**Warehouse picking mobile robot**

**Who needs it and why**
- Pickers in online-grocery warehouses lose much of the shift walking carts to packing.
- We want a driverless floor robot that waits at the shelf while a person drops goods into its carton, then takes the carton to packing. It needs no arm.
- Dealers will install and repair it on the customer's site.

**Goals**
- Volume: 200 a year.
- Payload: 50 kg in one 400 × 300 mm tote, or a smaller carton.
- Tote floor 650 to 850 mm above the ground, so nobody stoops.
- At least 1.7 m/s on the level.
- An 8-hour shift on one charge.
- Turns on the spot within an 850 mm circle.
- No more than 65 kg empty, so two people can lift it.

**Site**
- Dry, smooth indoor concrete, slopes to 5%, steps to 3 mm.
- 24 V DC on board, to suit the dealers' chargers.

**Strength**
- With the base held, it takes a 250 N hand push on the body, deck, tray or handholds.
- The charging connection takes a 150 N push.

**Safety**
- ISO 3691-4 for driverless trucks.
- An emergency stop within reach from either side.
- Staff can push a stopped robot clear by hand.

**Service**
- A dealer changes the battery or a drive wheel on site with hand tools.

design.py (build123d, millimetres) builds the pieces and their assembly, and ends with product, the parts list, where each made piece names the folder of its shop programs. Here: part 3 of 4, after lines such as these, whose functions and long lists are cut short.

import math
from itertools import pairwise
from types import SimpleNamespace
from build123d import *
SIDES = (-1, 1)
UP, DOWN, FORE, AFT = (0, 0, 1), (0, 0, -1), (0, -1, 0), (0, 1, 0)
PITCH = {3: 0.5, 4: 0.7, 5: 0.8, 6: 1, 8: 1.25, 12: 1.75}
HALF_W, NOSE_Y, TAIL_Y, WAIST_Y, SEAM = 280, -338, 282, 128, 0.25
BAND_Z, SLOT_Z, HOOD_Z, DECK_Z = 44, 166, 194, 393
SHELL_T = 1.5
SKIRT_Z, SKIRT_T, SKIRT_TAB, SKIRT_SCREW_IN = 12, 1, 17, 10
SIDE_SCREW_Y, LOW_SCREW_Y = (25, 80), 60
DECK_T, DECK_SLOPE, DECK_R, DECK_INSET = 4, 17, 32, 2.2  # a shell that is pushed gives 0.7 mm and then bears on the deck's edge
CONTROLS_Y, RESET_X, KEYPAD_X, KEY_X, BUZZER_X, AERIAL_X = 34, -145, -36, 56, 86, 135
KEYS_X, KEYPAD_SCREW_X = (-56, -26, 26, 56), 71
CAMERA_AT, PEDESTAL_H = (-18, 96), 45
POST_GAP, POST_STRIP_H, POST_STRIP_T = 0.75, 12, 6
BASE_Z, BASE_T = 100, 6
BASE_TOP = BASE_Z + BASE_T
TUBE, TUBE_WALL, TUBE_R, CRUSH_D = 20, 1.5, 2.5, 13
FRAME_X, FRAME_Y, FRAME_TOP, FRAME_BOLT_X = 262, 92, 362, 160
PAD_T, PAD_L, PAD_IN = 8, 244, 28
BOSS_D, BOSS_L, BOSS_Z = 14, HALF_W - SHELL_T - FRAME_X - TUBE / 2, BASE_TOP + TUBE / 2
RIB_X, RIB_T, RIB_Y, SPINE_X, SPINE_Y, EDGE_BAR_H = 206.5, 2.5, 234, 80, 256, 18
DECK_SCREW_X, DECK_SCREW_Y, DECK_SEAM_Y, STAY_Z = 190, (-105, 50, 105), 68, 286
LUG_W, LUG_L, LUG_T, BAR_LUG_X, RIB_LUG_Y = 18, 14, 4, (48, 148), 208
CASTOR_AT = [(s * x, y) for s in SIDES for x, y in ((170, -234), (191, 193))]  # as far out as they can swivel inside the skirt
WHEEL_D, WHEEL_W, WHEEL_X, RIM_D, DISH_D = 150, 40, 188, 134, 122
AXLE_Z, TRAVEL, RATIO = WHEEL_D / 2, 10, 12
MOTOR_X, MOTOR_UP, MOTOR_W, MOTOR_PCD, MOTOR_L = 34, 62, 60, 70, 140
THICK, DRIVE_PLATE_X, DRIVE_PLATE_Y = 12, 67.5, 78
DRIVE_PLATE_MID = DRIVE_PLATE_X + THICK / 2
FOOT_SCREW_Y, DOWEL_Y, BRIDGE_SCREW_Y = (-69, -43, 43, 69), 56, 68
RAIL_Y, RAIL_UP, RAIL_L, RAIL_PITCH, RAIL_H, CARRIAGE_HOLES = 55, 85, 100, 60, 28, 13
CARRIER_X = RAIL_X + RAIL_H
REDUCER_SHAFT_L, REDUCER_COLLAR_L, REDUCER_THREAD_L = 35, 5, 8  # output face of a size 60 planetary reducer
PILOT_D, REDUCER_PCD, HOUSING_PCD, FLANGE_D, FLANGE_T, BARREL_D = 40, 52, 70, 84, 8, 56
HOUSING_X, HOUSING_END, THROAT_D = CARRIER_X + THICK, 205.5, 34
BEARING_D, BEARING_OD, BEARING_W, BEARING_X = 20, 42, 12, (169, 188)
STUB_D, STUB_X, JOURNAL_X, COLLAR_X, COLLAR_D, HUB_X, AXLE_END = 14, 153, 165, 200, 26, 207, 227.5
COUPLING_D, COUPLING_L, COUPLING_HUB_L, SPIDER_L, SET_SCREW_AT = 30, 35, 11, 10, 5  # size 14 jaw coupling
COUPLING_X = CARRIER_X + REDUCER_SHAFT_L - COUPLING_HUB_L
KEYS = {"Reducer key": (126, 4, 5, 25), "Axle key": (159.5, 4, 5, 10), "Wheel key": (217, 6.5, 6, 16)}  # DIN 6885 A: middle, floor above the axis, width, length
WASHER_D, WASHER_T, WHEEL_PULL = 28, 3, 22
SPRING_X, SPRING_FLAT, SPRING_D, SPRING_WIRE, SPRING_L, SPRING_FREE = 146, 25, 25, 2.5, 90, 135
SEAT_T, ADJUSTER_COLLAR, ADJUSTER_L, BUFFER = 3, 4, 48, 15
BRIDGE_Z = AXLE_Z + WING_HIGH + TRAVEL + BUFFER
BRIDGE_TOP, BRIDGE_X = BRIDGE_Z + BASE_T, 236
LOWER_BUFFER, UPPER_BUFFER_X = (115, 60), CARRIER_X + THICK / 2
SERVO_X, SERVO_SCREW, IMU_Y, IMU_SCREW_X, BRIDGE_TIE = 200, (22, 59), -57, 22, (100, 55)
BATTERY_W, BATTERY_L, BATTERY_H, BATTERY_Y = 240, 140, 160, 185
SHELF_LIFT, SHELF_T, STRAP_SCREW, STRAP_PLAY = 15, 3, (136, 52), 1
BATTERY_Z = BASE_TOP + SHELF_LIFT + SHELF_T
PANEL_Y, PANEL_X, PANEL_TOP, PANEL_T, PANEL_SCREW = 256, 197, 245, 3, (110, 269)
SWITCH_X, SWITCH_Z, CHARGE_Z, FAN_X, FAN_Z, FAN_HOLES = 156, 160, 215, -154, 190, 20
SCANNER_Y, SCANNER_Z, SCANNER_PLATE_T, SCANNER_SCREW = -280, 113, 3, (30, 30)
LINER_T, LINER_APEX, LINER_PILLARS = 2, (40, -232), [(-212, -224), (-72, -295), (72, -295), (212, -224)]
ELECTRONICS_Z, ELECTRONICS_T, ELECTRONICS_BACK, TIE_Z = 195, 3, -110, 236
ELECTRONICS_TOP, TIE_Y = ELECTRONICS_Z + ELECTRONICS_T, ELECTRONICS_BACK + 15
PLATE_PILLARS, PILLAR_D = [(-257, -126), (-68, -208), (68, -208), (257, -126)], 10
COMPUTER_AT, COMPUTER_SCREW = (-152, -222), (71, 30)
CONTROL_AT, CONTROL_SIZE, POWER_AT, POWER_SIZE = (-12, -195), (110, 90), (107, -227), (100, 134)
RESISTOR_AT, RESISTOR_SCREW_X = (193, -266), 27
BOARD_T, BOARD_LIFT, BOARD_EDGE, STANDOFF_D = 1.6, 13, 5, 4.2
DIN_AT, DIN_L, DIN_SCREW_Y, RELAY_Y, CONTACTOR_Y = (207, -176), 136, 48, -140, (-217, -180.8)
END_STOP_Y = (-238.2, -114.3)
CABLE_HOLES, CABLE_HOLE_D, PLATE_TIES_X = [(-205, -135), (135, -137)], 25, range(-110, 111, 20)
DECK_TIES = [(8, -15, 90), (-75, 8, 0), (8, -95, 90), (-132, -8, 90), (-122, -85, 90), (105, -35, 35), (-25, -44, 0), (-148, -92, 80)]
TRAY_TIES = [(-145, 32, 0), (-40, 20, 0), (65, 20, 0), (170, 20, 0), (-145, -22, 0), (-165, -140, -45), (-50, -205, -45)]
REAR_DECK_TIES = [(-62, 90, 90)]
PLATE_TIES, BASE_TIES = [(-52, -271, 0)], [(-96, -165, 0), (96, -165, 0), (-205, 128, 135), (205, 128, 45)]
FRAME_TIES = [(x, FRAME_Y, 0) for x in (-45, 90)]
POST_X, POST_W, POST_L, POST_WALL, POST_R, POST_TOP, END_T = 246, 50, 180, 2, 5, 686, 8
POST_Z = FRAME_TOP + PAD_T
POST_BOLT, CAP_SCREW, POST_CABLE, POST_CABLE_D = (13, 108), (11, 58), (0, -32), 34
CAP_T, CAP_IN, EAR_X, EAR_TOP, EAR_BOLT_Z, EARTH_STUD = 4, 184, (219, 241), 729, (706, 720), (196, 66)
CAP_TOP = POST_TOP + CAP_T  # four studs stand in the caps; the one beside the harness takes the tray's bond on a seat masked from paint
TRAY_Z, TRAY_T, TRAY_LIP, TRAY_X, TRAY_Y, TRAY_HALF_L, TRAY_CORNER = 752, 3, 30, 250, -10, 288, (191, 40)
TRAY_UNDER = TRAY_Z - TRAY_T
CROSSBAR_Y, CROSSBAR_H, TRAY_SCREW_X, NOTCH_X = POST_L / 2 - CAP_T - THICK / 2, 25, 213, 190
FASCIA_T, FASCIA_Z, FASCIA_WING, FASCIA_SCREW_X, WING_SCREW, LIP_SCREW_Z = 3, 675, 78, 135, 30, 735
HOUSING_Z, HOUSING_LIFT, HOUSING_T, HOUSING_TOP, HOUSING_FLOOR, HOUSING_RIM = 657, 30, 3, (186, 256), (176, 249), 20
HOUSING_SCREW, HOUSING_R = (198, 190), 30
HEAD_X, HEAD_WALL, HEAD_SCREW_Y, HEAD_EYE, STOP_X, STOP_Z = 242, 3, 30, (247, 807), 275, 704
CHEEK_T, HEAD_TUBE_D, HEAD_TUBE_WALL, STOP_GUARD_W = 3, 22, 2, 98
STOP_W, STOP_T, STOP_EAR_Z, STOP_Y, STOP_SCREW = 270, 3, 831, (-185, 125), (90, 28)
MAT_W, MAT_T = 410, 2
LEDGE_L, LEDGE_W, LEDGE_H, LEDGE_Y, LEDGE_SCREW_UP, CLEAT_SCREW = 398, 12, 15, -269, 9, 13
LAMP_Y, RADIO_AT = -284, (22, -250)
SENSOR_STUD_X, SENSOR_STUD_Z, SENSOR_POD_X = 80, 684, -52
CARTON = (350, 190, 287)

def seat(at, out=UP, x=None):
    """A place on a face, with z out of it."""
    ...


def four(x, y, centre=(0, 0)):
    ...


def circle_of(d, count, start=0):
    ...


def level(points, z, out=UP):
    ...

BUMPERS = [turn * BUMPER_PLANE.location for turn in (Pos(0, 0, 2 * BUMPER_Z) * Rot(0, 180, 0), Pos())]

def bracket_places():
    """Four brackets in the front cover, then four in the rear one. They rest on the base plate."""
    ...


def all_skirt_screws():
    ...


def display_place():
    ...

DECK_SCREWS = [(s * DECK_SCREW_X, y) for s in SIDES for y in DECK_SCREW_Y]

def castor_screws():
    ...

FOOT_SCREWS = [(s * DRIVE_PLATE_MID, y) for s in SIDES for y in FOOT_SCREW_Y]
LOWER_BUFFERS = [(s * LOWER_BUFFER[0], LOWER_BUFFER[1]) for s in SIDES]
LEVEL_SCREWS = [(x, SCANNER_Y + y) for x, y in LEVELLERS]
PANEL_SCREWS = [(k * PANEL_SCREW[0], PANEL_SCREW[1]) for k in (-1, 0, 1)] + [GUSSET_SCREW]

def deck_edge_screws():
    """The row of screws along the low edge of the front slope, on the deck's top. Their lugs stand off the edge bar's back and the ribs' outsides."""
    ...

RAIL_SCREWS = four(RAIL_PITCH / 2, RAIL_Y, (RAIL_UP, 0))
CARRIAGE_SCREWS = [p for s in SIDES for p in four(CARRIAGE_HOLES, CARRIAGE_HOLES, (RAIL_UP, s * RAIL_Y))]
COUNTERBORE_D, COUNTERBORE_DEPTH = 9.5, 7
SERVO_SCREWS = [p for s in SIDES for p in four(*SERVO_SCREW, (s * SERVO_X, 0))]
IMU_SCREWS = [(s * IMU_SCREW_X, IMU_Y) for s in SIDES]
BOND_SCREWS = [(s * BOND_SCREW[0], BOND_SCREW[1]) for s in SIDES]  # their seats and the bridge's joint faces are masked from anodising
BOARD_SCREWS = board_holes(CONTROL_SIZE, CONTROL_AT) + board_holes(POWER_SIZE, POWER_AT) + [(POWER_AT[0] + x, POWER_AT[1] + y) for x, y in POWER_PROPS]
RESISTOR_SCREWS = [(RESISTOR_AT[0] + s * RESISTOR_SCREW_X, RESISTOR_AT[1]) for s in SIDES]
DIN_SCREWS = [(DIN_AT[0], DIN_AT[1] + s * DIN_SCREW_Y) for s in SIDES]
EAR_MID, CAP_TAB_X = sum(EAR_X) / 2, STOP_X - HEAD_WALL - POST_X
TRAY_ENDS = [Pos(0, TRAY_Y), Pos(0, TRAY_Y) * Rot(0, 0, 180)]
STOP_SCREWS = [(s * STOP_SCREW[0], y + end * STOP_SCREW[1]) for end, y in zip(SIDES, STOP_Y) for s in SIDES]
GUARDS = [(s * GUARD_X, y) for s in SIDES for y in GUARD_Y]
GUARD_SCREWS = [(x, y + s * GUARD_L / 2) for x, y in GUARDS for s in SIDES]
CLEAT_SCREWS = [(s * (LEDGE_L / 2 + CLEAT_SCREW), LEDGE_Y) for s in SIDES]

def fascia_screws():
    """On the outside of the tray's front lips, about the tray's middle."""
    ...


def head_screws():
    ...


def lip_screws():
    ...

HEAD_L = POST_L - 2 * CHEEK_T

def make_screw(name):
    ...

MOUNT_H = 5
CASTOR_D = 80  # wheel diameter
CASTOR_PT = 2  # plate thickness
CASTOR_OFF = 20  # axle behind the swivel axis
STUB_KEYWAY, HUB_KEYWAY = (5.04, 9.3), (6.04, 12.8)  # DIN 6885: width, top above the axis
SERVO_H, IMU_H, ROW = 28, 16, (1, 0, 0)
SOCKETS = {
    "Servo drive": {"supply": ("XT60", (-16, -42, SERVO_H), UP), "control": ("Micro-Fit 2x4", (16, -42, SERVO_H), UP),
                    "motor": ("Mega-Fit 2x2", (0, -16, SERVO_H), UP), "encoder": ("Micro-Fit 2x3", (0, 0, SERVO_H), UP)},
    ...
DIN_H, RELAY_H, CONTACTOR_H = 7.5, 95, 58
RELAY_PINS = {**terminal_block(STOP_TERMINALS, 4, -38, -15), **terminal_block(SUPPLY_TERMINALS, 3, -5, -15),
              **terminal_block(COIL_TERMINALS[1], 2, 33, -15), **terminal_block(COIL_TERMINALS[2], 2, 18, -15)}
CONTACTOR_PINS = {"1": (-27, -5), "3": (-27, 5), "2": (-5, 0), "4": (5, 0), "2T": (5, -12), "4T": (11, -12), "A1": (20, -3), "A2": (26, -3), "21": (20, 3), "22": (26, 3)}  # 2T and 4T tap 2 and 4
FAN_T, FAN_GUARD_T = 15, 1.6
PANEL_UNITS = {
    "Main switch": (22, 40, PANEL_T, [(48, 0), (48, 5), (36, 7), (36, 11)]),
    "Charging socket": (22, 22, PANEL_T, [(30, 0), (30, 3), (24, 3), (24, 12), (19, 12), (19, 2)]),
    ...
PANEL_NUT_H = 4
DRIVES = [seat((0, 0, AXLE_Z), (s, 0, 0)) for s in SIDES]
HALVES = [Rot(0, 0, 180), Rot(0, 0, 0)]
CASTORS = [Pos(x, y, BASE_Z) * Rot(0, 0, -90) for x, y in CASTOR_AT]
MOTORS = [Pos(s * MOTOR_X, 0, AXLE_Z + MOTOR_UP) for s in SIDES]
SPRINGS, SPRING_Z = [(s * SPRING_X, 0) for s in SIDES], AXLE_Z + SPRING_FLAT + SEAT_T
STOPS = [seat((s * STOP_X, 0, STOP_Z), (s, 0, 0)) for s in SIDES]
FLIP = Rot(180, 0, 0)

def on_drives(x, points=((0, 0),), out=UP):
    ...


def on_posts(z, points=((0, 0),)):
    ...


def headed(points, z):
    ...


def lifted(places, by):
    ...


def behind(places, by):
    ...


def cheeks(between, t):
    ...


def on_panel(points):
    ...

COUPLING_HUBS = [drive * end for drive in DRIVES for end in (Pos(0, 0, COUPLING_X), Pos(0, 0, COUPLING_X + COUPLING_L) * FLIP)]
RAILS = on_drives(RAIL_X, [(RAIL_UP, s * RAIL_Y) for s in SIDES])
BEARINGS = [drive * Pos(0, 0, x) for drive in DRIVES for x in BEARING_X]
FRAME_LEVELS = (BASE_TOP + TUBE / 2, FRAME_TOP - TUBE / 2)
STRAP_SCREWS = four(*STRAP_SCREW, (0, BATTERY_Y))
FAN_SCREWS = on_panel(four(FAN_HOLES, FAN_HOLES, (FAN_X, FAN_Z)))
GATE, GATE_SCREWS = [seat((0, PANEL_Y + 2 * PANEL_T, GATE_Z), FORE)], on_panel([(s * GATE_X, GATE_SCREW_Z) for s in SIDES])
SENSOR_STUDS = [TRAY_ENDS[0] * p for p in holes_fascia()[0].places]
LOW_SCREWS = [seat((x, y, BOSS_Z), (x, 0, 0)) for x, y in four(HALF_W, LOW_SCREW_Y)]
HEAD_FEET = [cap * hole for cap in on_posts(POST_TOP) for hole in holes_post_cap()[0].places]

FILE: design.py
STRAPS = [Pos(0, BATTERY_Y + s * STRAP_SCREW[1], BATTERY_Z) for s in SIDES]
BOARD_Z, DEVICE_Z = ELECTRONICS_TOP + BOARD_LIFT, ELECTRONICS_TOP + DIN_H
AT = {
    "Base plate": [Pos(0, 0, BASE_Z)],
    "Castor plate": level(CASTOR_AT, BASE_Z), "Castor fork": CASTORS, "Castor wheel": CASTORS,
    "Castor nut": level(castor_screws(), BASE_TOP), "Castor screw": level(castor_screws(), BASE_Z - CASTOR_PT, DOWN),
    "Dowel": level(four(DRIVE_PLATE_MID, DOWEL_Y), BASE_Z),
    "Lower buffer": level(LOWER_BUFFERS, BASE_TOP), "Upper buffer": level([(s * UPPER_BUFFER_X, 0) for s in SIDES], BRIDGE_Z, DOWN),
    "Drive plate": on_drives(DRIVE_PLATE_X), "Drive plate screw": level(FOOT_SCREWS, BASE_Z, DOWN),
    "Guide rail": RAILS, "Carriage": RAILS, "Rail screw": on_drives(DRIVE_PLATE_X, RAIL_SCREWS, DOWN),
    "Carrier plate": on_drives(CARRIER_X), "Carriage screw": on_drives(HOUSING_X, CARRIAGE_SCREWS),
    "Reducer case": DRIVES, "Reducer output": DRIVES, "Reducer input": lifted(MOTORS, -MOTOR_UP),
    "Reducer screw": on_drives(HOUSING_X - COUNTERBORE_DEPTH, circle_of(REDUCER_PCD, 4)),
    "Motor case": MOTORS, "Motor stator": MOTORS, "Motor rotor": MOTORS, "Motor brake": MOTORS, "Motor encoder": MOTORS,
    "Motor screw": [m * Pos(x, y, 8) for m in MOTORS for x, y in circle_of(MOTOR_PCD, 4, 45)],
    "Coupling hub": COUPLING_HUBS, "Coupling spider": on_drives(COUPLING_X + (COUPLING_L - SPIDER_L) / 2),
    "Coupling screw": [hub * seat((COUPLING_D / 2, 0, SET_SCREW_AT), ROW) for hub in COUPLING_HUBS],
    **{name: on_drives(middle, [(floor, 0)]) for name, (middle, floor, *_) in KEYS.items()},
    "Bearing housing": on_drives(HOUSING_X), "Housing screw": on_drives(HOUSING_X + FLANGE_T, circle_of(HOUSING_PCD, 4, 45)),
    "Axle": DRIVES, "Bearing inner ring": BEARINGS, "Bearing outer ring": BEARINGS, "Bearing spacer": on_drives(BEARING_X[0] + BEARING_W),
    "Outer spacer": on_drives(BEARING_X[0] + BEARING_W), "Shaft circlip": on_drives(BEARING_X[0] - 1.2), "Bore circlip": on_drives(COLLAR_X + 0.1),
    "Wheel hub": on_drives(WHEEL_X), "Tyre": on_drives(WHEEL_X),
    "Wheel washer": on_drives(WHEEL_X + WHEEL_W), "Wheel screw": on_drives(WHEEL_X + WHEEL_W + WASHER_T),
    "Spring seat": level(SPRINGS, SPRING_Z - SEAT_T), "Spring": level(SPRINGS, SPRING_Z), "Spring adjuster": level(SPRINGS, SPRING_Z + SPRING_L),
    "Adjuster nut": level(SPRINGS, BRIDGE_Z, DOWN), "Adjuster lock nut": level(SPRINGS, BRIDGE_TOP),
    "Bridge": [Pos(0, 0, BRIDGE_Z)], "Bridge screw": level(four(DRIVE_PLATE_MID, BRIDGE_SCREW_Y), BRIDGE_TOP), "Bond screw": level(BOND_SCREWS, BRIDGE_TOP),
    "Servo drive": level([(s * SERVO_X, 0) for s in SIDES], BRIDGE_TOP), "Servo screw": level(SERVO_SCREWS, BRIDGE_TOP + 3),
    "Inertial sensor": [Pos(0, IMU_Y, BRIDGE_TOP)], "Sensor screw": level(IMU_SCREWS, BRIDGE_TOP + 2),
    "Lower rail": [seat((0, s * FRAME_Y, FRAME_LEVELS[0]), (1, 0, 0)) for s in SIDES],
    "Upper rail": [seat((0, s * FRAME_Y, FRAME_LEVELS[1]), (1, 0, 0)) for s in SIDES],
    "Side rail": [seat((s * FRAME_X, 0, z), AFT, (-s, 0, 0)) for z in FRAME_LEVELS for s in SIDES],
    "Frame leg": [seat((x, y, sum(FRAME_LEVELS) / 2), UP, (-x, 0, 0)) for x, y in four(FRAME_X, FRAME_Y)],
    "Post pad": on_posts(FRAME_TOP), "Deck rib": [half * Pos(RIB_X, 0, FRAME_TOP) for half in HALVES],
    "Deck spine": [half * seat((s * SPINE_X - RIB_T / 2, 0, FRAME_TOP), ROW, AFT) for half in HALVES for s in SIDES], "Deck edge bar": lifted(HALVES, FRAME_TOP),
    "Deck lug": lifted(deck_edge_screws(), -DECK_T - LUG_T), "Deck edge screw": deck_edge_screws(),
    "Cover boss": lifted(LOW_SCREWS, -SHELL_T - BOSS_L / 2),
    "Crush sleeve": level(four(FRAME_BOLT_X, FRAME_Y), FRAME_LEVELS[0]),
    "Frame bolt": level(four(FRAME_BOLT_X, FRAME_Y), BASE_TOP + TUBE), "Frame nut": level(four(FRAME_BOLT_X, FRAME_Y), BASE_Z, DOWN),
    "Shelf spacer": level(STRAP_SCREWS, BASE_TOP), "Battery shelf": [Pos(0, BATTERY_Y, BATTERY_Z - SHELF_T)], "Battery": [Pos(0, BATTERY_Y, BATTERY_Z)],
    "Battery strap": STRAPS, "Strap screw": level(STRAP_SCREWS, BATTERY_Z + SHELF_T),
    "Battery gate": GATE, "Battery pad": lifted(GATE, PANEL_T), "Gate screw": lifted(GATE_SCREWS, PANEL_T), "Gate nut": behind(GATE_SCREWS, PANEL_T),
    "Rear panel": [Pos()], "Panel screw": level(PANEL_SCREWS, BASE_TOP + PANEL_T),
    "Main switch": on_panel([(SWITCH_X, SWITCH_Z)]), "Charging socket": on_panel([(SWITCH_X, CHARGE_Z)]),
    "Fan": behind(on_panel([(FAN_X, FAN_Z)]), PANEL_T), "Fan screw": FAN_SCREWS, "Fan nut": behind(FAN_SCREWS, PANEL_T + FAN_T + FAN_GUARD_T),
    "Fan guard": behind(on_panel([(FAN_X, FAN_Z)]), PANEL_T + FAN_T),

    "Levelling screw": level(LEVEL_SCREWS, SCANNER_Z), "Levelling pad": level(LEVEL_SCREWS, BASE_TOP),  # each screw squeezes its pad by a fifth, more or less
    "Scanner plate": [Pos(0, SCANNER_Y, SCANNER_Z - SCANNER_PLATE_T)], "Scanner": [Pos(0, SCANNER_Y, SCANNER_Z)],
    "Scanner screw": level(four(*SCANNER_SCREW, (0, SCANNER_Y)), SCANNER_Z - SCANNER_PLATE_T, DOWN),
    "Liner pillar": level(LINER_PILLARS, BASE_TOP), "Plate pillar": level(PLATE_PILLARS, BASE_TOP), "Pillar screw": level(LINER_PILLARS + PLATE_PILLARS, BASE_Z, DOWN),
    "Slot liner": [Pos()], "Liner screw": level(LINER_PILLARS, SLOT_Z),
    "Electronics plate": [Pos()], "Plate screw": level(PLATE_PILLARS, ELECTRONICS_TOP), "Grommet": level(CABLE_HOLES, ELECTRONICS_Z),
    "Computer": level([COMPUTER_AT], ELECTRONICS_TOP), "Computer nut": level(four(*COMPUTER_SCREW, COMPUTER_AT), ELECTRONICS_TOP + 2),
    "Computer stud": level(four(*COMPUTER_SCREW, COMPUTER_AT), ELECTRONICS_Z), "Mounting rail stud": level(DIN_SCREWS, ELECTRONICS_Z),
    "Braking resistor": level([RESISTOR_AT], ELECTRONICS_TOP), "Resistor stud": level(RESISTOR_SCREWS, ELECTRONICS_Z), "Resistor nut": level(RESISTOR_SCREWS, ELECTRONICS_TOP + 2),
    "Board standoff": level(BOARD_SCREWS, ELECTRONICS_Z), "Board screw": level(BOARD_SCREWS, BOARD_Z + BOARD_T),
    "Control board": level([CONTROL_AT], BOARD_Z), "Power board": level([POWER_AT], BOARD_Z),
    "Mounting rail": level([DIN_AT], ELECTRONICS_TOP), "Mounting rail nut": level(DIN_SCREWS, ELECTRONICS_TOP + 1), "End stop": [Pos(DIN_AT[0], y, DEVICE_Z) for y in END_STOP_Y],
    "Safety relay": [Pos(DIN_AT[0], RELAY_Y, DEVICE_Z)], "Contactor": [Pos(DIN_AT[0], y, DEVICE_Z) for y in CONTACTOR_Y],
    "Post foot": on_posts(POST_Z), "Post": on_posts((POST_Z + POST_TOP) / 2), "Post top": on_posts(POST_TOP - END_T), "Post bolt": on_posts(POST_Z + END_T, four(*POST_BOLT)),
    "Post strip": [half * seat((POST_X + POST_W / 2, 0, DECK_Z - POST_STRIP_H / 2), ROW, AFT) for half in HALVES],
    "Deck": [Pos()], "Rear deck": [Pos()], "Deck screw": level(DECK_SCREWS, DECK_Z), "Deck nut": level(DECK_SCREWS, DECK_Z - DECK_T - RIB_T, DOWN), "Display": [display_place()],
    "Keypad": [Pos(KEYPAD_X, CONTROLS_Y, DECK_Z - DECK_T)], "Keypad screw": level([(KEYPAD_X + s * KEYPAD_SCREW_X, CONTROLS_Y) for s in SIDES], DECK_Z),
    **{name: [Pos(x, CONTROLS_Y, DECK_Z)] for name, x in (("Reset button", RESET_X), ("Key switch", KEY_X), ("Buzzer", BUZZER_X), ("Aerial", AERIAL_X))},
    "Camera pedestal": level([CAMERA_AT], DECK_Z), "Camera": level([CAMERA_AT], DECK_Z + PEDESTAL_H),
    "Post cap": on_posts(POST_TOP), "Cap screw": on_posts(CAP_TOP, four(*CAP_SCREW)),
    "Head foot nut": behind(HEAD_FEET, CAP_T), "Head foot screw": lifted(HEAD_FEET, HEAD_WALL), "Cap grommet": on_posts(POST_TOP, [POST_CABLE])[:1],
    "Earth stud": level(four(*EARTH_STUD), CAP_TOP), "Earth nut": level(four(*EARTH_STUD), POST_TOP, DOWN),
    "Crossbar": [seat((0, s * CROSSBAR_Y + THICK / 2, TRAY_UNDER), FORE) for s in SIDES],
    "Crossbar screw": [seat((x, y, z), (0, y, 0)) for x, y in four(EAR_MID, POST_L / 2) for z in EAR_BOLT_Z],
    "Tray plate": [Pos()], "Tray screw": level(four(TRAY_SCREW_X, CROSSBAR_Y), TRAY_Z),
    "Lip nut": behind(lip_screws(), TRAY_T), "Carton stop nut": level(STOP_SCREWS, TRAY_UNDER, DOWN),
    "Carton stop": [Pos(0, STOP_Y[0], TRAY_Z)], "Rear carton stop": [Pos(0, STOP_Y[1], TRAY_Z) * HALVES[0]], "Carton stop screw": level(STOP_SCREWS, TRAY_Z + STOP_T),
    "Tray mat": [Pos(0, sum(STOP_Y) / 2, TRAY_Z)],
    "Ledge": [Pos(0, LEDGE_Y, TRAY_Z + LEDGE_H / 2)], "Ledge cleat": [Pos(0, LEDGE_Y, TRAY_Z) * half * Pos(LEDGE_L / 2, 0) for half in HALVES],
    "Ledge screw": [seat((s * (LEDGE_L / 2 + 2), LEDGE_Y, TRAY_Z + LEDGE_SCREW_UP), (s, 0, 0)) for s in SIDES], "Cleat screw": level(CLEAT_SCREWS, TRAY_Z + 2),
    "Cleat nut": level(CLEAT_SCREWS, TRAY_UNDER, DOWN), "Guard rail": level(GUARDS, TRAY_Z), "Guard screw": level(GUARD_SCREWS, TRAY_UNDER, DOWN),
    "Status lamp": [Pos(0, LAMP_Y, TRAY_Z)], "Follow radio": level([RADIO_AT], TRAY_Z),
    "Fascia": TRAY_ENDS[:1], "Rear fascia": TRAY_ENDS[1:],
    "Fascia screw": lifted([TRAY_ENDS[0] * p for p in fascia_screws()], FASCIA_T), "Rear fascia screw": lifted([TRAY_ENDS[1] * p for p in fascia_screws()], FASCIA_T),
    "Follow sensor": [Pos(0, TRAY_Y - TRAY_HALF_L, SENSOR_STUD_Z)], "Fascia stud": behind(SENSOR_STUDS, 0), "Stud nut": behind(SENSOR_STUDS, FASCIA_T + 3),
    "Housing standoff": level(four(*HOUSING_SCREW), TRAY_UNDER, DOWN), "Standoff screw": level(four(*HOUSING_SCREW), TRAY_Z),
    "Tray housing": [Pos(0, 0, TRAY_UNDER - HOUSING_LIFT) * FLIP], "Tray housing screw": level(four(*HOUSING_SCREW), TRAY_UNDER - HOUSING_LIFT - HOUSING_T, DOWN),
    "Head inner wall": HALVES, "Head outer wall": HALVES, "Stop guard": HALVES, "Head tube": [half * seat((HEAD_EYE[0], 0, HEAD_EYE[1]), AFT) for half in HALVES],
    "Head cheek": cheeks(HEAD_L, CHEEK_T), "Guard cheek": cheeks(STOP_GUARD_W, HEAD_WALL), "Head screw": lifted(head_screws(), HEAD_WALL),
    "Stop button": STOPS, "Stop button head": STOPS, "Stop button contacts": STOPS, "Stop button nut": behind(STOPS, HEAD_WALL),
    "Lower shell": [Pos()], "Upper shell": [Pos()], "Rear shell": [Pos()], "Shell bracket": bracket_places(), "Corner bumper": BUMPERS,
    "Low side screw": LOW_SCREWS, "Side screw": [seat((x, y, FRAME_TOP + PAD_T / 2), (x, 0, 0)) for row in SIDE_SCREW_Y for x, y in four(HALF_W, row)],
    "Front skirt": [Pos()], "Rear skirt": [Pos()], "Skirt screw": level(all_skirt_screws(), BASE_Z - SKIRT_T, DOWN), "Skirt edge": [Pos(0, 0, SKIRT_Z)],
    "Deck tie mount": behind(headed(DECK_TIES, DECK_Z), DECK_T), "Tray tie mount": behind(headed(TRAY_TIES, TRAY_Z), TRAY_T),
    "Rear deck tie mount": behind(headed(REAR_DECK_TIES, DECK_Z), DECK_T), "Plate tie mount": headed(PLATE_TIES, ELECTRONICS_TOP), "Base tie mount": headed(BASE_TIES, BASE_TOP),
    "Frame tie mount": headed(FRAME_TIES, BASE_TOP + TUBE),
    "Strap tie mount": [STRAPS[0] * seat((s * (BATTERY_W / 2 + STRAP_PLAY + SHELF_T), 0, z), (s, 0, 0), (0, 1, slope)) for s, z, slope in ((1, 122, -0.8), (1, 80, -0.6), (-1, 116, 0))],
    "Carton": [Pos(0, STOP_Y[0] + 2 + CARTON[1] / 2, TRAY_Z + MAT_T)]}
AT.update({f"{name} nut": behind(AT[name], sizes[2]) for name, sizes in PANEL_UNITS.items()})

# Nuts have nylon inserts or lock nuts; screws in tapped holes and clinch nuts have a nylon patch on the thread
SCREWS = {
    "ISO4762 M3x8": ["Sensor screw", "Board screw"], "ISO7380 M3x10": ["Keypad screw"],
    "ISO4762 M4x8": ["Servo screw", "Panel screw", "Guard screw", "Cleat screw"], "ISO4762 M4x10": ["Gate screw"], "ISO4762 M4x12": ["Plate screw", "Ledge screw", "Levelling screw"],
    "ISO4762 M4x16": ["Carriage screw", "Pillar screw"], "ISO4762 M4x30": ["Fan screw"], "ISO7380 M4x6": ["Low side screw"], "ISO7380 M4x8": ["Side screw", "Scanner screw"],
    "ISO7380 M4x10": ["Liner screw", "Standoff screw", "Tray housing screw", "Head screw", "Head foot screw", "Deck screw", "Deck edge screw", "Fascia screw", "Rear fascia screw"],
    "ISO4762 M5x8": ["Bond screw"], "ISO4762 M5x12": ["Reducer screw"], "ISO4762 M5x16": ["Rail screw", "Motor screw"], "ISO4762 M5x30": ["Strap screw"],
    "ISO7380 M5x6": ["Skirt screw"], "ISO7380 M5x10": ["Carton stop screw"],
    "ISO4762 M6x12": ["Cap screw"], "ISO4762 M6x16": ["Drive plate screw", "Bridge screw", "Crossbar screw"], "ISO4762 M6x20": ["Housing screw", "Earth stud", "Castor screw"],
    "ISO7380 M6x12": ["Wheel screw"], "ISO7380 M6x16": ["Tray screw"], "ISO4762 M8x20": ["Post bolt"], "ISO4762 M8x40": ["Frame bolt"]}
SCREW_SIZE = {name: size for size, names in SCREWS.items() for name in names}


def placed(name, piece=None):
    piece = piece or make_screw(SCREW_SIZE[name])
    return [place * piece for place in AT[name]]


def every(*names):
    return [f"{name}-{k + 1}" for name in names for k in range(len(AT[name]))]


def share(k, *names):
    """The copies that belong to the first or second of a pair."""
    return [copy for name in names for n in [len(AT[name]) // 2] for copy in every(name)[(k - 1) * n:k * n]]


# ---------------------------------------------------------------- parts list

ALU, ALU_SHEET, STEEL, STEEL_SHEET = "aluminium 6061-T6", "aluminium 5052-H32", "mild steel S235", "steel DC01"
WHITE, BLACK = "#f2f2ee paint", "#141414 paint"
MADE = {
    (ALU, "aluminium"): ["Base plate", "Drive plate", "Carrier plate", "Bearing housing", "Bridge", "Liner pillar", "Plate pillar", "Crossbar", "Ledge"],
    (ALU, BLACK): ["Post", "Post foot", "Post top", "Camera pedestal"],
    (ALU_SHEET, WHITE): ["Lower shell", "Upper shell", "Rear shell", "Shell bracket", "Tray plate", "Fascia", "Rear fascia",
                         "Head cheek", "Head inner wall", "Head outer wall", "Stop guard", "Guard cheek"],
    (ALU, WHITE): ["Head tube"],
    (ALU_SHEET, BLACK): ["Slot liner", "Electronics plate", "Rear panel", "Post cap", "Carton stop", "Rear carton stop"],
    (ALU_SHEET, "aluminium"): ["Scanner plate", "Ledge cleat", "Battery shelf", "Battery strap", "Battery gate"],
    (STEEL, BLACK): ["Lower rail", "Crush sleeve", "Upper rail", "Side rail", "Frame leg", "Cover boss", "Post pad", "Deck rib", "Deck spine", "Deck edge bar", "Deck lug"],
    (STEEL, WHITE): ["Guard rail"],
    (STEEL_SHEET, BLACK): ["Front skirt", "Rear skirt"],
    ("steel C45", "blackened steel"): ["Axle"],
    ("free-cutting steel 11SMnPb30", "blackened steel"): ["Bearing spacer", "Outer spacer", "Wheel washer", "Spring seat", "Spring adjuster"],
    ("spring steel", "blackened steel"): ["Spring"],
    ("rubber NR", "dark grey rubber"): ["Tray mat"],
    ("rubber EPDM", "black rubber"): ["Post strip"],
    ("PC", "#1c2620 plastic"): ["Deck", "Rear deck"],
    ("foam", "black rubber"): ["Battery pad"],
    ("ABS", "#f2f2ee plastic"): ["Tray housing"],
    ("FR4", "green plastic"): ["Control board", "Power board"]}


def thread(d, start, end, male=False, pitch=None):
    return {"male": male, "d": d, "pitch": pitch or PITCH[d], "from": list(start), "to": list(end)}


def tapped(d, points, z0, z1):
    return [thread(d, (x, y, z0), (x, y, z1)) for x, y in points]


def unit(name, material, finish, grams, threads=None):
    return {"bought": name, "material": material, "finish": finish, "grams": grams, **({"threads": threads} if threads else {})}


def panel_unit(piece, name, finish, grams):
    d, depth = PANEL_UNITS[piece][:2]
    return {piece: unit(name, "PA6", finish, grams, [thread(d, (0, 0, -depth), (0, 0, 0), True, 1)]),
            f"{piece} nut": unit(name, "brass", "nickel", d / 5, [thread(d, (0, 0, 0), (0, 0, PANEL_NUT_H), pitch=1)])}


CASTOR = "short-trail AGV swivel castor, top plate 60 x 60, 80 x 25 polyurethane, offset 20, 100 high, 75 kg"
WHEEL = "drive wheel 150 x 40, ground antistatic high-grip polyurethane tread 75 Shore A on an aluminium centre, bore 20 H7 with keyway, 200 kg"
COUPLING = "flexible jaw coupling size 14, 30 x 35, steel hubs bored 14 with keyway, 12.5 N m rated, 25 N m peak"
GUIDE = "profile rail and carriage 15, tapped from below, 100 long, 11.4 kN"
REDUCER = "right-angle planetary reducer, size 60, 12:1, 20 N m, sealed"
MOTOR = "brushless servo motor 60 mm, 24 V 200 W, 0.64 N m, 3000 rpm, with 0.4 N m spring brake 24 V 6 W and 17-bit absolute BiSS encoder"
STOP = "mushroom stop switch for emergency stop, M16, head 30, two forced NC contacts 24 V 3 A, with socket"
BOUGHT = {
    **{name: {"bought": size} for name, size in SCREW_SIZE.items()},
    **{name: {"bought": size} for size, names in {
        "CLINCH M4": ["Lip nut", "Cleat nut", "Deck nut", "Head foot nut", "Gate nut"], "CLINCH M5": ["Carton stop nut"], "STANDOFF M3x16": ["Board standoff"],
        "STUD M4x10": ["Mounting rail stud"], "STUD M4x12": ["Fascia stud", "Computer stud", "Resistor stud"], "ISO2338 5x16": ["Dowel"], "ISO4026 M4x6": ["Coupling screw"],
        "ISO10511 M4": ["Fan nut", "Stud nut", "Computer nut", "Mounting rail nut", "Resistor nut"], "ISO7040 M6": ["Earth nut", "Castor nut"], "ISO7040 M8": ["Frame nut"],
        "ISO4035 M12": ["Adjuster nut", "Adjuster lock nut"], "BEARING 6004": ["Bearing inner ring", "Bearing outer ring"]}.items() for name in names},
    "Castor plate": unit(CASTOR, "zinc steel", "zinc steel", 90), "Castor fork": unit(CASTOR, "zinc steel", "zinc steel", 125), "Castor wheel": unit(CASTOR, "PA6", "grey plastic", 87),
    "Wheel hub": unit(WHEEL, "aluminium", "aluminium", 680), "Tyre": unit(WHEEL, "TPU", "dark grey rubber", 165),
    "Coupling hub": unit(COUPLING, "steel", "blackened steel", 56, [thread(4, (COUPLING_D / 2, 0, SET_SCREW_AT), (STUB_KEYWAY[1], 0, SET_SCREW_AT))]),
    "Coupling spider": unit(COUPLING, "TPU", "red plastic", 5),
    "Levelling pad": unit("rubber washer 4.3 x 12 x 5, 80 Shore A", "rubber", "black rubber", 0.6),
    "Guide rail": unit(GUIDE, "bearing steel", "ground steel", 145, tapped(5, [(s * RAIL_PITCH / 2, 0) for s in SIDES], 0, 10)),
    "Carriage": unit(GUIDE, "bearing steel", "ground steel", 180, tapped(4, four(CARRIAGE_HOLES, CARRIAGE_HOLES), RAIL_H, RAIL_H - 6)),
    "Reducer case": unit(REDUCER, "aluminium", "aluminium", 700, tapped(5, circle_of(REDUCER_PCD, 4), CARRIER_X, CARRIER_X - REDUCER_THREAD_L)
                         + [thread(5, (MOTOR_UP, y, MOTOR_X + z), (MOTOR_UP - 12, y, MOTOR_X + z)) for y, z in circle_of(MOTOR_PCD, 4, 45)]),
    "Reducer input": unit(REDUCER, "steel", "steel", 110), "Reducer output": unit(REDUCER, "steel", "steel", 390),
    "Motor case": unit(MOTOR, "aluminium", "black paint", 250), "Motor stator": unit(MOTOR, "copper", "copper", 480), "Motor rotor": unit(MOTOR, "steel", "steel", 340),
    "Motor brake": unit(MOTOR, "steel", "zinc steel", 280), "Motor encoder": unit(MOTOR, "PA6", "black plastic", 50),
    **{name: unit(f"parallel key DIN 6885 A {w} x {w} x {length}", "steel C45", "steel", grams) for (name, (*_, w, length)), grams in zip(KEYS.items(), (5, 2, 4))},
    "Shaft circlip": {**unit("shaft circlip DIN 471 20 x 1.2, groove 19 x 1.3", "spring steel", "blackened steel", 1.3), "flexible": True},
    "Bore circlip": {**unit("bore circlip DIN 472 42 x 1.75, groove 44.5 x 1.85", "spring steel", "blackened steel", 5.4), "flexible": True},
    **{name: unit("rubber stop buffer 15 x 15, stud M4 x 10", "rubber", "black rubber", 6, [thread(4, (0, 0, 0), (0, 0, -10), True)]) for name in ("Lower buffer", "Upper buffer")},
    "Shelf spacer": unit("spacer sleeve 5.3 x 12 x 15", "aluminium", "aluminium", 3.7),
    "Housing standoff": unit("hexagon standoff M4 x 30", "brass", "nickel", 9, tapped(4, [(0, 0)], 0, HOUSING_LIFT)),
    **{f"{where} tie mount": unit("self-adhesive cable tie mount 19 x 19", "PA6", "black plastic", 0.8) for where in ("Deck", "Rear deck", "Tray", "Plate", "Base", "Frame", "Strap")},
    **{name: unit(f"snap-in rubber grommet for a 25 mm hole, 25 x 19, {t} mm panel", "rubber", "black rubber", 3) for name, t in (("Grommet", ELECTRONICS_T), ("Cap grommet", CAP_T))},
    "End stop": unit("screw end clamp for a 35 mm rail, 6 wide, rail clip", "PA6", "grey plastic", 7),
    "Fan guard": unit("finger guard for a 50 mm fan", "steel", "chrome", 6),
    "Skirt edge": unit("nylon glide edge trim 4 x 10 with an adhesive bead, for 1 mm sheet, 1.9 m", "PA6", "black plastic", 70),  # it slides if the nose ever touches the floor
    "Battery": unit("lithium-ion battery pack 24 V 40 Ah with BMS protection, thermistor, 30 A output fuse, 15 A charge fuse, charger pilot input and CAN", "ABS", "blue plastic", 9000),
    "Servo drive": unit("servo drive 18 to 55 V, 10 A, 25 A peak, CANopen with a switched end resistor, separate logic supply, torque limit, "
                        "two-channel safe stop SS1 (ramp, then STO) and 24 V A/B encoder output", "aluminium", "dark grey paint", 250),
    "Computer": unit("fanless computer 12 V 15 W with WLAN", "aluminium", "aluminium", 700),
    "Inertial sensor": unit("six-axis inertial sensor 5 V, serial at logic level 3V3", "aluminium", "orange paint", 30),
    "Scanner": unit("safety laser scanner, type 3, PL d, 270 degrees, 5 m protective field, two OSSD outputs, four field inputs, Ethernet, 24 V 6 W", "PC", "black plastic", 500,
                    tapped(4, four(*SCANNER_SCREW), 0, 7)),
    "Mounting rail": unit(f"mounting rail EN 60715 35 x 7.5, {DIN_L} long", "zinc steel", "zinc steel", 47),
    "Safety relay": unit("configurable safety relay, 45 wide, PL e, 24 V 3 W, 16 inputs with test pulses, speed, ramp and standstill monitor for two A/B encoders, "
                         "nine safe outputs with delays, one two-pole brake output 2 A with read-back, rail clip", "PA6", "yellow plastic", 280),
    "Contactor": unit("two-pole DC contactor 25 A with tap terminals and mirror contact, coil 24 V 3 W with suppressor, rail clip", "PA6", "light grey plastic", 180),
    "Braking resistor": unit("aluminium-housed braking resistor 2.7 ohm, 600 J a pulse, with thermal fuse and leads", "aluminium", "aluminium", 45),
    "Corner bumper": unit("pressure-sensitive safety edge 50 x 15, mitred, NC contact chain, trips at 30 N, 11 mm overtravel, self-adhesive, with socket", "TPU", "black rubber", 55),
    "Fan": unit("fan 50 x 15, 12 V 1.2 W", "PBT", "black plastic", 28),
    "Keypad": unit("four-key keypad for rear mounting, with leads", "PA6", "dark grey plastic", 55, tapped(3, [(s * KEYPAD_SCREW_X, 0) for s in SIDES], 0, -8)),
    "Display": unit("battery display 3.3 V, I2C, self-adhesive bezel, with leads", "PC", "#cfe2ff plastic", 14),
    "Follow sensor": unit("ultrasonic beacon receiver bar 5 V, serial at logic level 3V3, with socket", "ABS", "black plastic", 60),
    "Stop button": unit(STOP, "PA6", "black plastic", 5, [thread(16, (0, 0, -9.5), (0, 0, 0), True, 1)]), "Stop button head": unit(STOP, "PA6", "red plastic", 6),
    "Stop button contacts": unit(STOP, "PA6", "grey plastic", 5), "Stop button nut": unit(STOP, "PA6", "grey plastic", 1.5, [thread(16, (0, 0, 0), (0, 0, 4), pitch=1)]),
    **panel_unit("Main switch", "battery disconnect switch 50 A 48 V DC, 22 mm hole", "red plastic", 70),
    **panel_unit("Charging socket", "two-pole charging socket 20 A with pilot contact, 22 mm hole", "black plastic", 25),
    **panel_unit("Reset button", "flat push button 22 mm, 1 NO, with leads", "#4a1414 plastic", 22),
    **panel_unit("Key switch", "key-operated switch 16 mm for brake release, spring return, key free only at rest, 1 changeover 24 V, with leads", "black plastic", 22),
    **panel_unit("Buzzer", "panel buzzer 5 V 30 mA, with leads", "black plastic", 14),
    **panel_unit("Aerial", "WLAN aerial 2.4 GHz, 12 mm hole, with coax lead", "black plastic", 18),
    **panel_unit("Status lamp", "LED rod lamp 5 V 60 mA, 8 mm hole, with socket", "white plastic", 9),
    **panel_unit("Follow radio", "beacon radio in a stub aerial, 5 V, serial at logic level 3V3, with socket", "#262b28 plastic", 35),
    **panel_unit("Camera", "USB stereo depth camera, 87 x 58 degrees, 5 V 2 W, on a hollow M16 stem, with USB-C lead", "#38383a plastic", 170),
    "Carton": {**unit("corrugated carton 350 x 190 x 287", "card", "#b89c66 paint", 260), "prop": True}}
for look, names in {"stainless steel": ["Fascia screw", "Rear fascia screw", "Crossbar screw"], WHITE: ["Side screw", "Low side screw", "Head foot screw", "Fascia stud"]}.items():
    for shown in names:
        BOUGHT[shown]["finish"] = look


# ---------------------------------------------------------------- joins, joints and order

def paired(a, b, how):
    """Joins each copy of a to its copy of b."""
    first, second = every(a), every(b)
    return [[copy, second[k * len(second) // len(first)], how] for k, copy in enumerate(first)]


def joins():
    pressed = [("Dowel", "Base plate"), ("Lip nut", "Tray plate"), ("Carton stop nut", "Tray plate"), ("Cleat nut", "Tray plate"), ("Deck nut", "Deck rib"), ("Head foot nut", "Post cap"),
               *[(name, "Electronics plate") for name in ("Board standoff", "Computer stud", "Mounting rail stud", "Resistor stud")],
               ("Gate nut", "Rear panel"), ("Fascia stud", "Fascia"), ("Spring seat", "Bearing housing"), ("Bearing inner ring", "Axle")]
    welds = [(f"Side rail-{2 * n + k}", f"{rail}-{j}") for n, rail in enumerate(("Lower rail", "Upper rail")) for k in (1, 2) for j in (1, 2)]  # MIG, in a jig
    welds += [(f"Frame leg-{k + 1}", f"{rail}-{k % 2 + 1}") for k in range(4) for rail in ("Lower rail", "Upper rail")]
    welds += [(f"Crush sleeve-{k + 1}", f"Lower rail-{k % 2 + 1}") for k in range(4)]
    welds += [(boss, f"Side rail-{k}") for k in (1, 2) for boss in share(k, "Cover boss")] + [(spine, f"Upper rail-{k}") for k in (1, 2) for spine in share(k, "Deck spine")]
    welds += [(f"Deck edge bar-{k}", rib) for k in (1, 2) for rib in share(k, "Deck spine") + every("Deck rib")]
    welds += [(lug, root) for k in (1, 2) for lug, root in zip(share(k, "Deck lug"), ("Deck edge bar-1", "Deck edge bar-1", f"Deck rib-{k}"))]
    welds += [(f"Post pad-{k}", f"Side rail-{k + 2}") for k in (1, 2)] + [(top, rail) for top in every("Deck rib", "Post pad") for rail in every("Upper rail")]
    welds += [(f"{end}-{k}", f"Post-{k}") for end in ("Post foot", "Post top") for k in (1, 2)] + [("Upper shell-1", "Lower shell-1")]  # TIG, ground flush
    welds += [(cheek, wall) for k in (1, 2) for cheek in share(k, "Head cheek") for wall in share(k, "Head inner wall", "Head outer wall", "Head tube")]
    welds += [(cheek, wall) for k in (1, 2) for cheek in share(k, "Guard cheek") for wall in share(k, "Stop guard", "Head outer wall")]
    welds += [(bracket, shell) for k, shell in ((1, "Lower shell-1"), (2, "Rear shell-1")) for bracket in share(k, "Shell bracket")]  # spot welds
    return [*[j for a, b in pressed for j in paired(a, b, "press")], *[[a, b, "weld"] for a, b in welds],
            *paired("End stop", "Mounting rail", "clamp"),
            *paired("Safety relay", "Mounting rail", "clamp"), *paired("Contactor", "Mounting rail", "clamp"),  # their sprung feet hook behind the rail's edges
            *paired("Battery pad", "Battery gate", "glue"),  # self-adhesive foam, squeezed by a third
            *paired("Tray mat", "Tray plate", "glue"), *paired("Display", "Deck", "glue"), *paired("Front skirt", "Skirt edge", "glue"), *paired("Rear skirt", "Skirt edge", "glue"),
            *paired("Deck tie mount", "Deck", "glue"), *paired("Tray tie mount", "Tray plate", "glue"), *paired("Plate tie mount", "Electronics plate", "glue"),
            *paired("Rear deck tie mount", "Rear deck", "glue"), *paired("Base tie mount", "Base plate", "glue"),
            *paired("Post strip", "Post", "glue"), *paired("Corner bumper", "Rear shell", "glue"), *[[mount, "Lower rail-2", "glue"] for mount in every("Frame tie mount")],
            *[[mount, "Battery strap-1", "glue"] for mount in every("Strap tie mount")], *paired("Carton", "Tray mat", "rests")]


SIDE_NAMES = {1: "left", 2: "right"}  # for one who faces the nose


def bodies():
    found = {"chassis": ["Base plate-1"]}
    for k, side in SIDE_NAMES.items():
        found[f"{side} carrier"] = share(k, "Carrier plate", "Carriage", "Carriage screw", "Reducer case", "Reducer screw", "Motor case", "Motor stator", "Motor brake", "Motor encoder",
                                         "Motor screw", "Bearing housing", "Housing screw", "Bearing outer ring", "Outer spacer", "Bore circlip", "Spring seat")
        found[f"{side} wheel"] = share(k, "Axle", "Reducer output", "Reducer key", "Coupling hub", "Coupling spider", "Coupling screw", "Axle key", "Bearing inner ring", "Bearing spacer",
                                       "Shaft circlip", "Wheel key", "Wheel hub", "Tyre", "Wheel washer", "Wheel screw")
        found[f"{side} rotor"] = share(k, "Motor rotor", "Reducer input")
    for k in range(1, 5):
        found[f"castor fork {k}"], found[f"castor wheel {k}"] = [f"Castor fork-{k}"], [f"Castor wheel-{k}"]
    return found


def joints():
    def hinge(name, on, moves, at, axis):
        return {"name": name, "type": "hinge", "on": on, "moves": moves, "at": at, "axis": axis}
    found = []
    for s, side in zip(SIDES, SIDE_NAMES.values()):
        found += [{"name": f"{side} suspension", "type": "slide", "on": "chassis", "moves": f"{side} carrier", "at": [s * (CARRIER_X - 18), 0, AXLE_Z + RAIL_UP], "axis": UP,
                   "range": [-TRAVEL, TRAVEL]},  # the wheel follows waves in the floor and the foot of a ramp
                  hinge(f"{side} wheel", f"{side} carrier", f"{side} wheel", [s * (WHEEL_X + WHEEL_W / 2), 0, AXLE_Z], [1, 0, 0]),
                  hinge(f"{side} rotor", f"{side} carrier", f"{side} rotor", [s * MOTOR_X, 0, AXLE_Z + MOTOR_UP], UP)]
    for k, (x, y) in enumerate(CASTOR_AT, 1):
        found += [hinge(f"castor swivel {k}", "chassis", f"castor fork {k}", [x, y, BASE_Z - 10], UP),
                  hinge(f"castor wheel {k}", f"castor fork {k}", f"castor wheel {k}", [x, y + CASTOR_OFF, CASTOR_D / 2], [1, 0, 0])]
    return found


def put(copies, way=UP, travel=60):
    return {"put": copies, "from": [round(v, 5) for v in way], "travel": travel}


def fit(copies, travel=25):
    """One step for each way in which these copies point: each goes in along its own axis."""
    ways = {}
    for copy in copies:
        name, _, k = copy.rpartition("-")
        ways.setdefault(tuple(round(v, 5) + 0 for v in Plane(AT[name][int(k) - 1]).z_dir), []).append(copy)
    return [put(group, way, travel) for way, group in ways.items()]


def aside(name, steps, way=UP, travel=350):
    return [{"group": name, "steps": steps}, put([f"@{name}"], way, travel)]


def slid(name, steps, lift, along):
    """A group that slides in along y and is then set down."""
    return [{"group": name, "steps": steps}, {"put": [f"@{name}"], "path": [[0, 0, lift], [0, along, 0]]}]


def fit_panel_units(*names):
    return [step for name in names for step in fit(every(name), 70) + fit(every(f"{name} nut"), 45)]


def drive_steps(k):
    side, out, inward = SIDE_NAMES[k], (SIDES[k - 1], 0, 0), (-SIDES[k - 1], 0, 0)
    inner, outer = ([f"Bearing inner ring-{n}", f"Bearing outer ring-{n}"] for n in (2 * k - 1, 2 * k))
    axle = [put(share(k, "Axle")), put(outer, inward), put(share(k, "Bearing spacer", "Outer spacer"), inward), put(inner, inward), put(share(k, "Shaft circlip"), inward),
            put(share(k, "Axle key", "Wheel key")), put([f"Coupling hub-{2 * k}"], inward), *fit([f"Coupling screw-{2 * k}"])]
    housing = [put(share(k, "Bearing housing")), put(share(k, "Spring seat")), *aside(f"{side} axle", axle, out, 80), put(share(k, "Bore circlip"), out)]
    guide = [put(share(k, "Drive plate")), put(share(k, "Guide rail", "Carriage"), out), *fit(share(k, "Rail screw"))]
    return aside(f"{side} drive", [
        put(share(k, "Reducer case", "Reducer input", "Reducer output")), put(share(k, "Reducer key")), put(share(k, "Carrier plate"), out), *fit(share(k, "Reducer screw")),
        put([f"Coupling hub-{2 * k - 1}"], out), *fit([f"Coupling screw-{2 * k - 1}"]), put(share(k, "Coupling spider"), out),
        *aside(f"{side} bearing unit", housing, out, 60), *fit(share(k, "Housing screw")),
        *aside(f"{side} guide", guide, UP, 130), *fit(share(k, "Carriage screw")),
        put(share(k, "Motor case", "Motor stator", "Motor rotor", "Motor brake", "Motor encoder"), UP, 130), *fit(share(k, "Motor screw")),
        put(share(k, "Wheel hub", "Tyre"), out), put(share(k, "Wheel washer"), out), *fit(share(k, "Wheel screw"))])


def order():
    bridge = [put(every("Bridge")), *fit(every("Upper buffer")), put(every("Servo drive", "Inertial sensor")), *fit(every("Servo screw", "Sensor screw", "Bond screw")),
              *[step for k in SIDE_NAMES for step in aside(f"adjuster {k}", [put(share(k, "Spring adjuster")), put(share(k, "Adjuster nut"))], DOWN, 40)], *fit(every("Adjuster lock nut"))]
    frame = [put(["Lower rail-1"]), put(share(1, "Side rail")), put(["Lower rail-2"]), put(every("Crush sleeve", "Frame leg")), put(every("Upper rail")), put(share(2, "Side rail")),
             put(every("Post pad")), put(every("Deck rib", "Deck spine")), put(["Deck edge bar-1"], FORE), put(["Deck edge bar-2"], AFT), *fit(every("Cover boss", "Deck lug", "Deck nut"), 10)]
    scanner = [put(every("Scanner plate")), put(every("Scanner")), *fit(every("Scanner screw"))]
    electronics = [put(every("Electronics plate")), put(every("Board standoff", "Computer stud", "Mounting rail stud", "Resistor stud"), DOWN), *fit(every("Grommet", "Plate tie mount")),
                   put(every("Computer", "Mounting rail", "Braking resistor")), *fit(every("Computer nut", "Mounting rail nut", "Resistor nut")),
                   *[put([copy]) for copy in every("Safety relay", "Contactor", "End stop")]]
    panel = [put(every("Rear panel")), *fit(every("Gate nut"), 10), *fit_panel_units("Main switch", "Charging socket"),
             *fit(every("Fan")), *fit(every("Fan guard")), *fit(every("Fan screw"), 35), *fit(every("Fan nut"))]
    deck = [put(every("Deck")), put(every("Keypad", "Deck tie mount"), DOWN), *fit(every("Keypad screw", "Display")), *fit_panel_units("Reset button", "Key switch", "Buzzer", "Aerial")]
    rear_deck = [put(every("Rear deck")), *fit(every("Camera pedestal", "Rear deck tie mount")), *fit_panel_units("Camera")]
    gate = [put(every("Battery gate")), put(every("Battery pad"), FORE)]
    tray = [put(every("Tray plate")), *fit(every("Lip nut", "Carton stop nut", "Cleat nut"), 10), put(every("Guard rail", "Tray mat", "Carton stop", "Rear carton stop")),
            put(every("Housing standoff", "Tray tie mount"), DOWN), *fit(every("Guard screw", "Carton stop screw", "Standoff screw")),
            *aside("ledge", [put(every("Ledge")), put(every("Ledge cleat")), *fit(every("Ledge screw"))], UP, 100), *fit(every("Cleat screw")), *fit_panel_units("Status lamp", "Follow radio")]
    fascia = [put(every("Fascia")), put(every("Fascia stud"), FORE), put(every("Follow sensor"), AFT), *fit(every("Stud nut"))]
    heads = [step for k, s in zip(SIDE_NAMES, SIDES) for step in aside(f"post head {k}", [
        put(share(k, "Head inner wall")), *[put(share(k, name), (s, 0, 0)) for name in ("Head cheek", "Head tube", "Head outer wall", "Stop guard", "Guard cheek")],
        put(share(k, "Stop button", "Stop button head"), (s, 0, 0)), *fit(share(k, "Stop button nut"), 40),
        put(share(k, "Stop button contacts"), (-s, 0, 0))], (s, 0, 0), 60)]
    front = [put(every("Lower shell")), put(share(1, "Shell bracket"), UP, 120), put(every("Upper shell"))]
    rear = [put(every("Rear shell")), put(share(2, "Shell bracket"), DOWN, 120), *fit(every("Corner bumper"))]
    return [
        {"put": every("Base plate")}, *fit(every("Dowel", "Lower buffer", "Base tie mount")), put(every("Castor plate", "Castor fork", "Castor wheel"), DOWN),
        *[{"put": [screw for n, screw in enumerate(every("Castor screw")) if n // 2 % 2 == k], "path": [[0, 0, -25], [s * 15, 0, 0], [0, 0, -100]]} for k, s in enumerate(SIDES)],
        *fit(every("Castor nut")),
        *drive_steps(1), *drive_steps(2), *fit(every("Drive plate screw")), put(every("Spring")), *aside("bridge", bridge, UP, 120), *fit(every("Bridge screw")),
        *aside("frame", frame), *[{"put": every("Frame bolt")[k::2], "path": [[0, 0, 45], [0, s * 260, 0]]} for k, s in enumerate(SIDES)], *fit(every("Frame nut", "Frame tie mount")),
        put(every("Liner pillar", "Plate pillar")), *fit(every("Pillar screw")), put(every("Slot liner")), *fit(every("Liner screw")),
        *slid("electronics", electronics, 20, -260), {"put": every("Plate screw"), "path": [[0, 0, 120], [0, -250, 0]]},
        put(every("Control board", "Power board")), *fit(every("Board screw")),
        {"put": every("Levelling pad"), "path": [[0, 0, 2], [0, -120, 0]]}, *slid("scanner", scanner, 2, -120), *fit(every("Levelling screw"), 110),
        put(every("Shelf spacer")), put(every("Battery shelf")), {"put": every("Battery strap"), "path": [[0, 0, 25], [0, 200, 0]]}, *fit(every("Strap screw", "Strap tie mount")),
        *aside("rear panel", panel, AFT, 90), *fit(every("Panel screw"), 12), put(every("Battery"), AFT, 200), *aside("gate", gate, AFT, 40), *fit(every("Gate screw")),
        *[step for k in SIDE_NAMES for step in aside(f"post {k}", [put(share(k, "Post foot")), put(share(k, "Post")), put(share(k, "Post top"))], UP, 40)], *fit(every("Post bolt", "Post strip")),
        *[step for k in SIDE_NAMES for step in aside(f"cap {k}", [put(share(k, "Post cap")), *fit(share(k, "Head foot nut"))], UP, 40)],
        *fit(every("Cap screw", "Earth stud", "Cap grommet")), *fit(every("Earth nut")), put(every("Crossbar")), *fit(every("Crossbar screw")),
        *aside("tray", tray, UP, 60), *fit(every("Tray screw")), *aside("fascia", fascia, FORE, 70), *fit(every("Fascia screw")), *heads, *fit(every("Head screw", "Head foot screw"), 45),
        put(every("Tray housing"), AFT, 580),
        *[{"put": every("Tray housing screw")[k::2], "path": [[0, 0, -80], [0, s * 170, 0]]} for k, s in enumerate(SIDES)], put(every("Rear fascia"), AFT), *fit(every("Rear fascia screw")),
        *slid("deck", deck, 45, -420), *slid("rear deck", rear_deck, 45, 250), *fit(every("Deck screw", "Deck edge screw")),
        *aside("front cover", front, FORE, 350), *aside("rear cover", rear, AFT, 300), *fit(every("Low side screw", "Side screw")),
        put(every("Front skirt"), DOWN, 110), put(every("Rear skirt"), DOWN, 110), *fit(every("Skirt screw")), put(every("Skirt edge"), DOWN), put(every("Carton"), UP, 120)]


def show():
    springs = [f"{side} suspension" for side in SIDE_NAMES.values()]
    moves = [({"roll": 250}, 1.2), ({"roll": 350, **dict.fromkeys(springs, TRAVEL)}, 0.5), ({"roll": 500, **dict.fromkeys(springs, 0)}, 1), ({"roll": 500}, 1.3), ({"roll": 900}, 2)]
    return [{"move": move, "seconds": seconds} for move, seconds in moves]

# ---------------------------------------------------------------- wiring
# Rails
#   +24V, 21 to 29.4 V, 22.5 A and 43 A for seconds: battery, through its own 30 A fuse and the 50 A main switch, to power board J1 (Battery cable: AWG12 silicone, good for 38 A)
#   DRIVE_L and DRIVE_R, 10 A each and 20 A for seconds: 15 A fuses F1 and F2, the 20 A plug J2, then both contactors in series (Drive supply, Contactor links: AWG14 silicone, good for 28 A)
#   SAFE_L and SAFE_R, the drives' side of the contactors, come back to power board J9 (Link taps): 22 ohm fill the drives before the contactors close (PRECHARGE),
#     and a chopper holds them to 32.2 V with the 2.7 ohm braking resistor (Resistor lead), 370 W against the 280 W of a laden stop, whether or not the battery takes charge
#   +CHARGE, 10 A: charging socket to the battery's 15 A charge fuse (Charging lead: AWG14 silicone); while its pilot is closed, the control board withholds RUN
#   AUX24, 2.5 A: 5 A fuse F3 and a suppressor; it feeds the three converters and the precharge, and does not leave the power board
#   +24VR, 24 V at any state of charge, 1.3 A: converter U3 and 2 A fuse F5; scanner, safety relay, contactor coils, brakes and the drives' logic
#   +12V, 1.4 A: converter U1; computer and fan.  +5V, 0.5 A: converter U2 and 1 A fuse F4; control board, which makes 3.3 V and feeds the small sensors
#   GND meets the metalwork at one place, the bridge (Chassis bond, AWG12), where the tray's bond ends too; the antistatic tyres lead static to the floor
# Loads and inputs
#   motor: its servo drive (motor cable); absolute encoder: the same drive (encoder cable), whose logic stays on +24VR through a stop and keeps rotor angle and odometry
#   drives and battery: CAN of the control board (bus cables, Rear harness); brakes: both poles from the safety relay alone, read back (Stop circuit, control board J12 and J13, brake leads)
#   scanner data, camera, aerial and control board: computer (Scanner network, Camera lead, Aerial lead, USB link); fan: power board J4 (Rear harness)
#   inertial sensor, display, keys, buzzer, lamp, follow radio and follow sensor: control board J5 to J8
# Stop circuit
#   into the safety relay: both stop buttons on two channels, reset and key (Tray, Post and Deck harness, Stop circuit); both corner bumpers in series (Rear harness);
#     the scanner's OSSD1 and OSSD2 (Scanner system cable, Relay supply); each wheel's speed (bus cables); and RUN, which the control board drops when computer or bus fall silent
#   every stop is a ramp on the motors (SS1): the relay drops HALT1 and HALT2, watches the speed fall, and lets the brakes in at standstill, when the drives cut their torque
#   only if the ramp is missed, or at a fault, do the brakes fall in under way; then, and at the end of a stop button's ramp, both contactors open too (Coil wiring)
#   at each start-up the motors push against each shut brake with 0.32 N m; a brake that slips keeps the robot out of work
#   the relay picks the scanner's field by the measured speed (FIELD1 to FIELD4, two of four): 0.4, 0.7, 1.5, 2.6 and 5.0 m up to 0.3, 0.6, 1.0, 1.4 and 2.0 m/s;
#     laden, down 5%, on brakes worn to 0.32 N m, with 0.24 s of response and 0.16 m for set-back and tolerance, it needs 0.33, 0.68, 1.45, 2.55 and 4.84 m
#   a warning field slows it before a person reaches these fields; on a slope the inertial sensor holds it to 1.0 m/s
#   the depth camera looks ahead under the tray for pallets, forks and overhangs; the robot does not reverse, and turns on the spot at 45 degrees a second, 0.28 m/s at its bumpers
#   brake release: the key's two contacts (PERMIT, RELEASE) are only inputs of the relay, fed with test pulses, so a short is a fault; from standstill, with the drives off,
#     the relay opens the brakes while the key is held, and shuts them at a stop button, a bumper, a field or 0.3 m/s; the last tenth of the charge is kept for this

KEY_NETS, BUMPER_NETS, BRAKE_NETS = ["S51", "RELEASE", "PERMIT"], ["S41", "S42"], ["BRAKE_HIGH", "BRAKE_LOW"]
FIELD_NETS = [f"FIELD{k}" for k in (1, 2, 3, 4)]
SPEED_NETS = {k: [f"SPEED{k}A", f"SPEED{k}B"] for k in SIDE_NAMES}
DECK_NETS = ["KEY1", "KEY2", "KEY3", "KEY4", "GND", "+5V", "BUZZ", *KEY_NETS, "S33", "S34"]
TRAY_NETS = ["S11", "S12", "S21", "S22", "+5V", "LAMP", "+5V", "GND", "RADIO_TX", "RADIO_RX", "+5V", "GND", "FOLLOW_TX", "FOLLOW_RX"]
REAR_NETS = ["CANH", "CANL", "GND", *BUMPER_NETS]
RELAY_NETS = ["S11", "S12", "S21", "S22", "S33", "S34", *BUMPER_NETS, *KEY_NETS, "RUN", "STOPPED", "GND", *SPEED_NETS[1], *SPEED_NETS[2], "HALT1", "HALT2", *BRAKE_NETS]
RELAY_SUPPLY_NETS = ["+24VR", "+24VR", "GND", "OSSD1", "OSSD2", *FIELD_NETS, "PRECHARGE"]
SCANNER_NETS = ["+24VR", "GND", "OSSD1", "OSSD2", *FIELD_NETS]
CONTROL_SUPPLY_NETS = ["+5V", "GND", "+24VR", "GND"]
BUS_NETS = {k: ["CANH", "CANL", "+24VR", "GND", "HALT1", "HALT2", *SPEED_NETS[k]] for k in SIDE_NAMES}
TAP_NETS, RESISTOR_NETS = ["SAFE_R", "SAFE_L"], ["DUMP", "CLAMP"]
CORE_COLOURS = ["white", "brown", "green", "yellow", "grey", "pink", "blue", "red"]  # DIN 47100
LEFT = (-1, 0, 0)


def spot(name, at, k=1):
    return [round(v, 2) for v in (AT[name][k - 1] * Pos(at)).position]


def socket(name, port, k=1):
    kind, at, out = SOCKETS[name][port]
    mouth = Plane(AT[name][k - 1] * seat(at, out, ROW))
    return {"on": f"{name}-{k}", "by": kind, "at": spot(name, at, k), "out": list(mouth.z_dir), "row": list(mouth.x_dir)}


def header(board, ref, **words):
    return {"board": f"{board} board-1", "ref": ref, **words}


def lead(name, at, out, k=1, by="lead", **words):
    return {"on": f"{name}-{k}", "by": by, "at": spot(name, at, k), "out": out, **words}


def tail(name, out=DOWN, x=0, **words):
    """The end at the back of a panel unit."""
    return lead(name, (x, 0, -PANEL_UNITS[name][1]), out, row=ROW, **words)


def terminals(name, pins, k=1):
    table, height = (RELAY_PINS, RELAY_H) if name == "Safety relay" else (CONTACTOR_PINS, CONTACTOR_H)
    places = {pin: spot(name, (*table[pin], height), k) for pin in pins}
    return {"on": f"{name}-{k}", "by": "ferrule", "at": [round(sum(v) / len(pins), 2) for v in zip(*places.values())], "out": UP, "pins": places}


def tie(copy, at, along):
    return {"tie": copy, "at": list(at), "along": along}


def on_fence(x, d):
    return tie("Electronics plate-1", (x, TIE_Y, TIE_Z + d / 2), AFT)


def on_bridge(i, j, d):
    return tie("Bridge-1", (i * BRIDGE_TIE[0], j * BRIDGE_TIE[1], BRIDGE_TOP + d / 2), AFT)


def on_rail(x, side, d):
    return tie("Upper rail-1", Vector(x, -FRAME_Y, FRAME_LEVELS[1]) + Vector(side) * (TUBE + d) / 2, ROW)


def on_stay(k, port, d):
    return tie(f"Deck rib-{k}", (SIDES[k - 1] * (RIB_X - RIB_T - d / 2), socket("Servo drive", port, k)["at"][1], STAY_Z), UP)


def on_mount(where, k, d):
    name = f"{where} tie mount"
    return tie(f"{name}-{k}", spot(name, (0, 0, MOUNT_H + d / 2), k), list(Plane(AT[name][k - 1]).x_dir))


def wire(net, start, end, size="AWG24", amps=0.1):
    colour = "black" if net == "GND" else "red" if net[0] == "+" or amps > 0.15 else "yellow" if net[0] == "S" and net[1].isdigit() else "white"
    return [net, start, end, f"{size} {colour}", amps]


def harness(name, after, ends, runs, holds=None, wires=(), cables=()):
    return {"name": name, "after": after, "ends": ends, "holds": holds or {}, "runs": runs, "wires": list(wires), "cables": list(cables)}
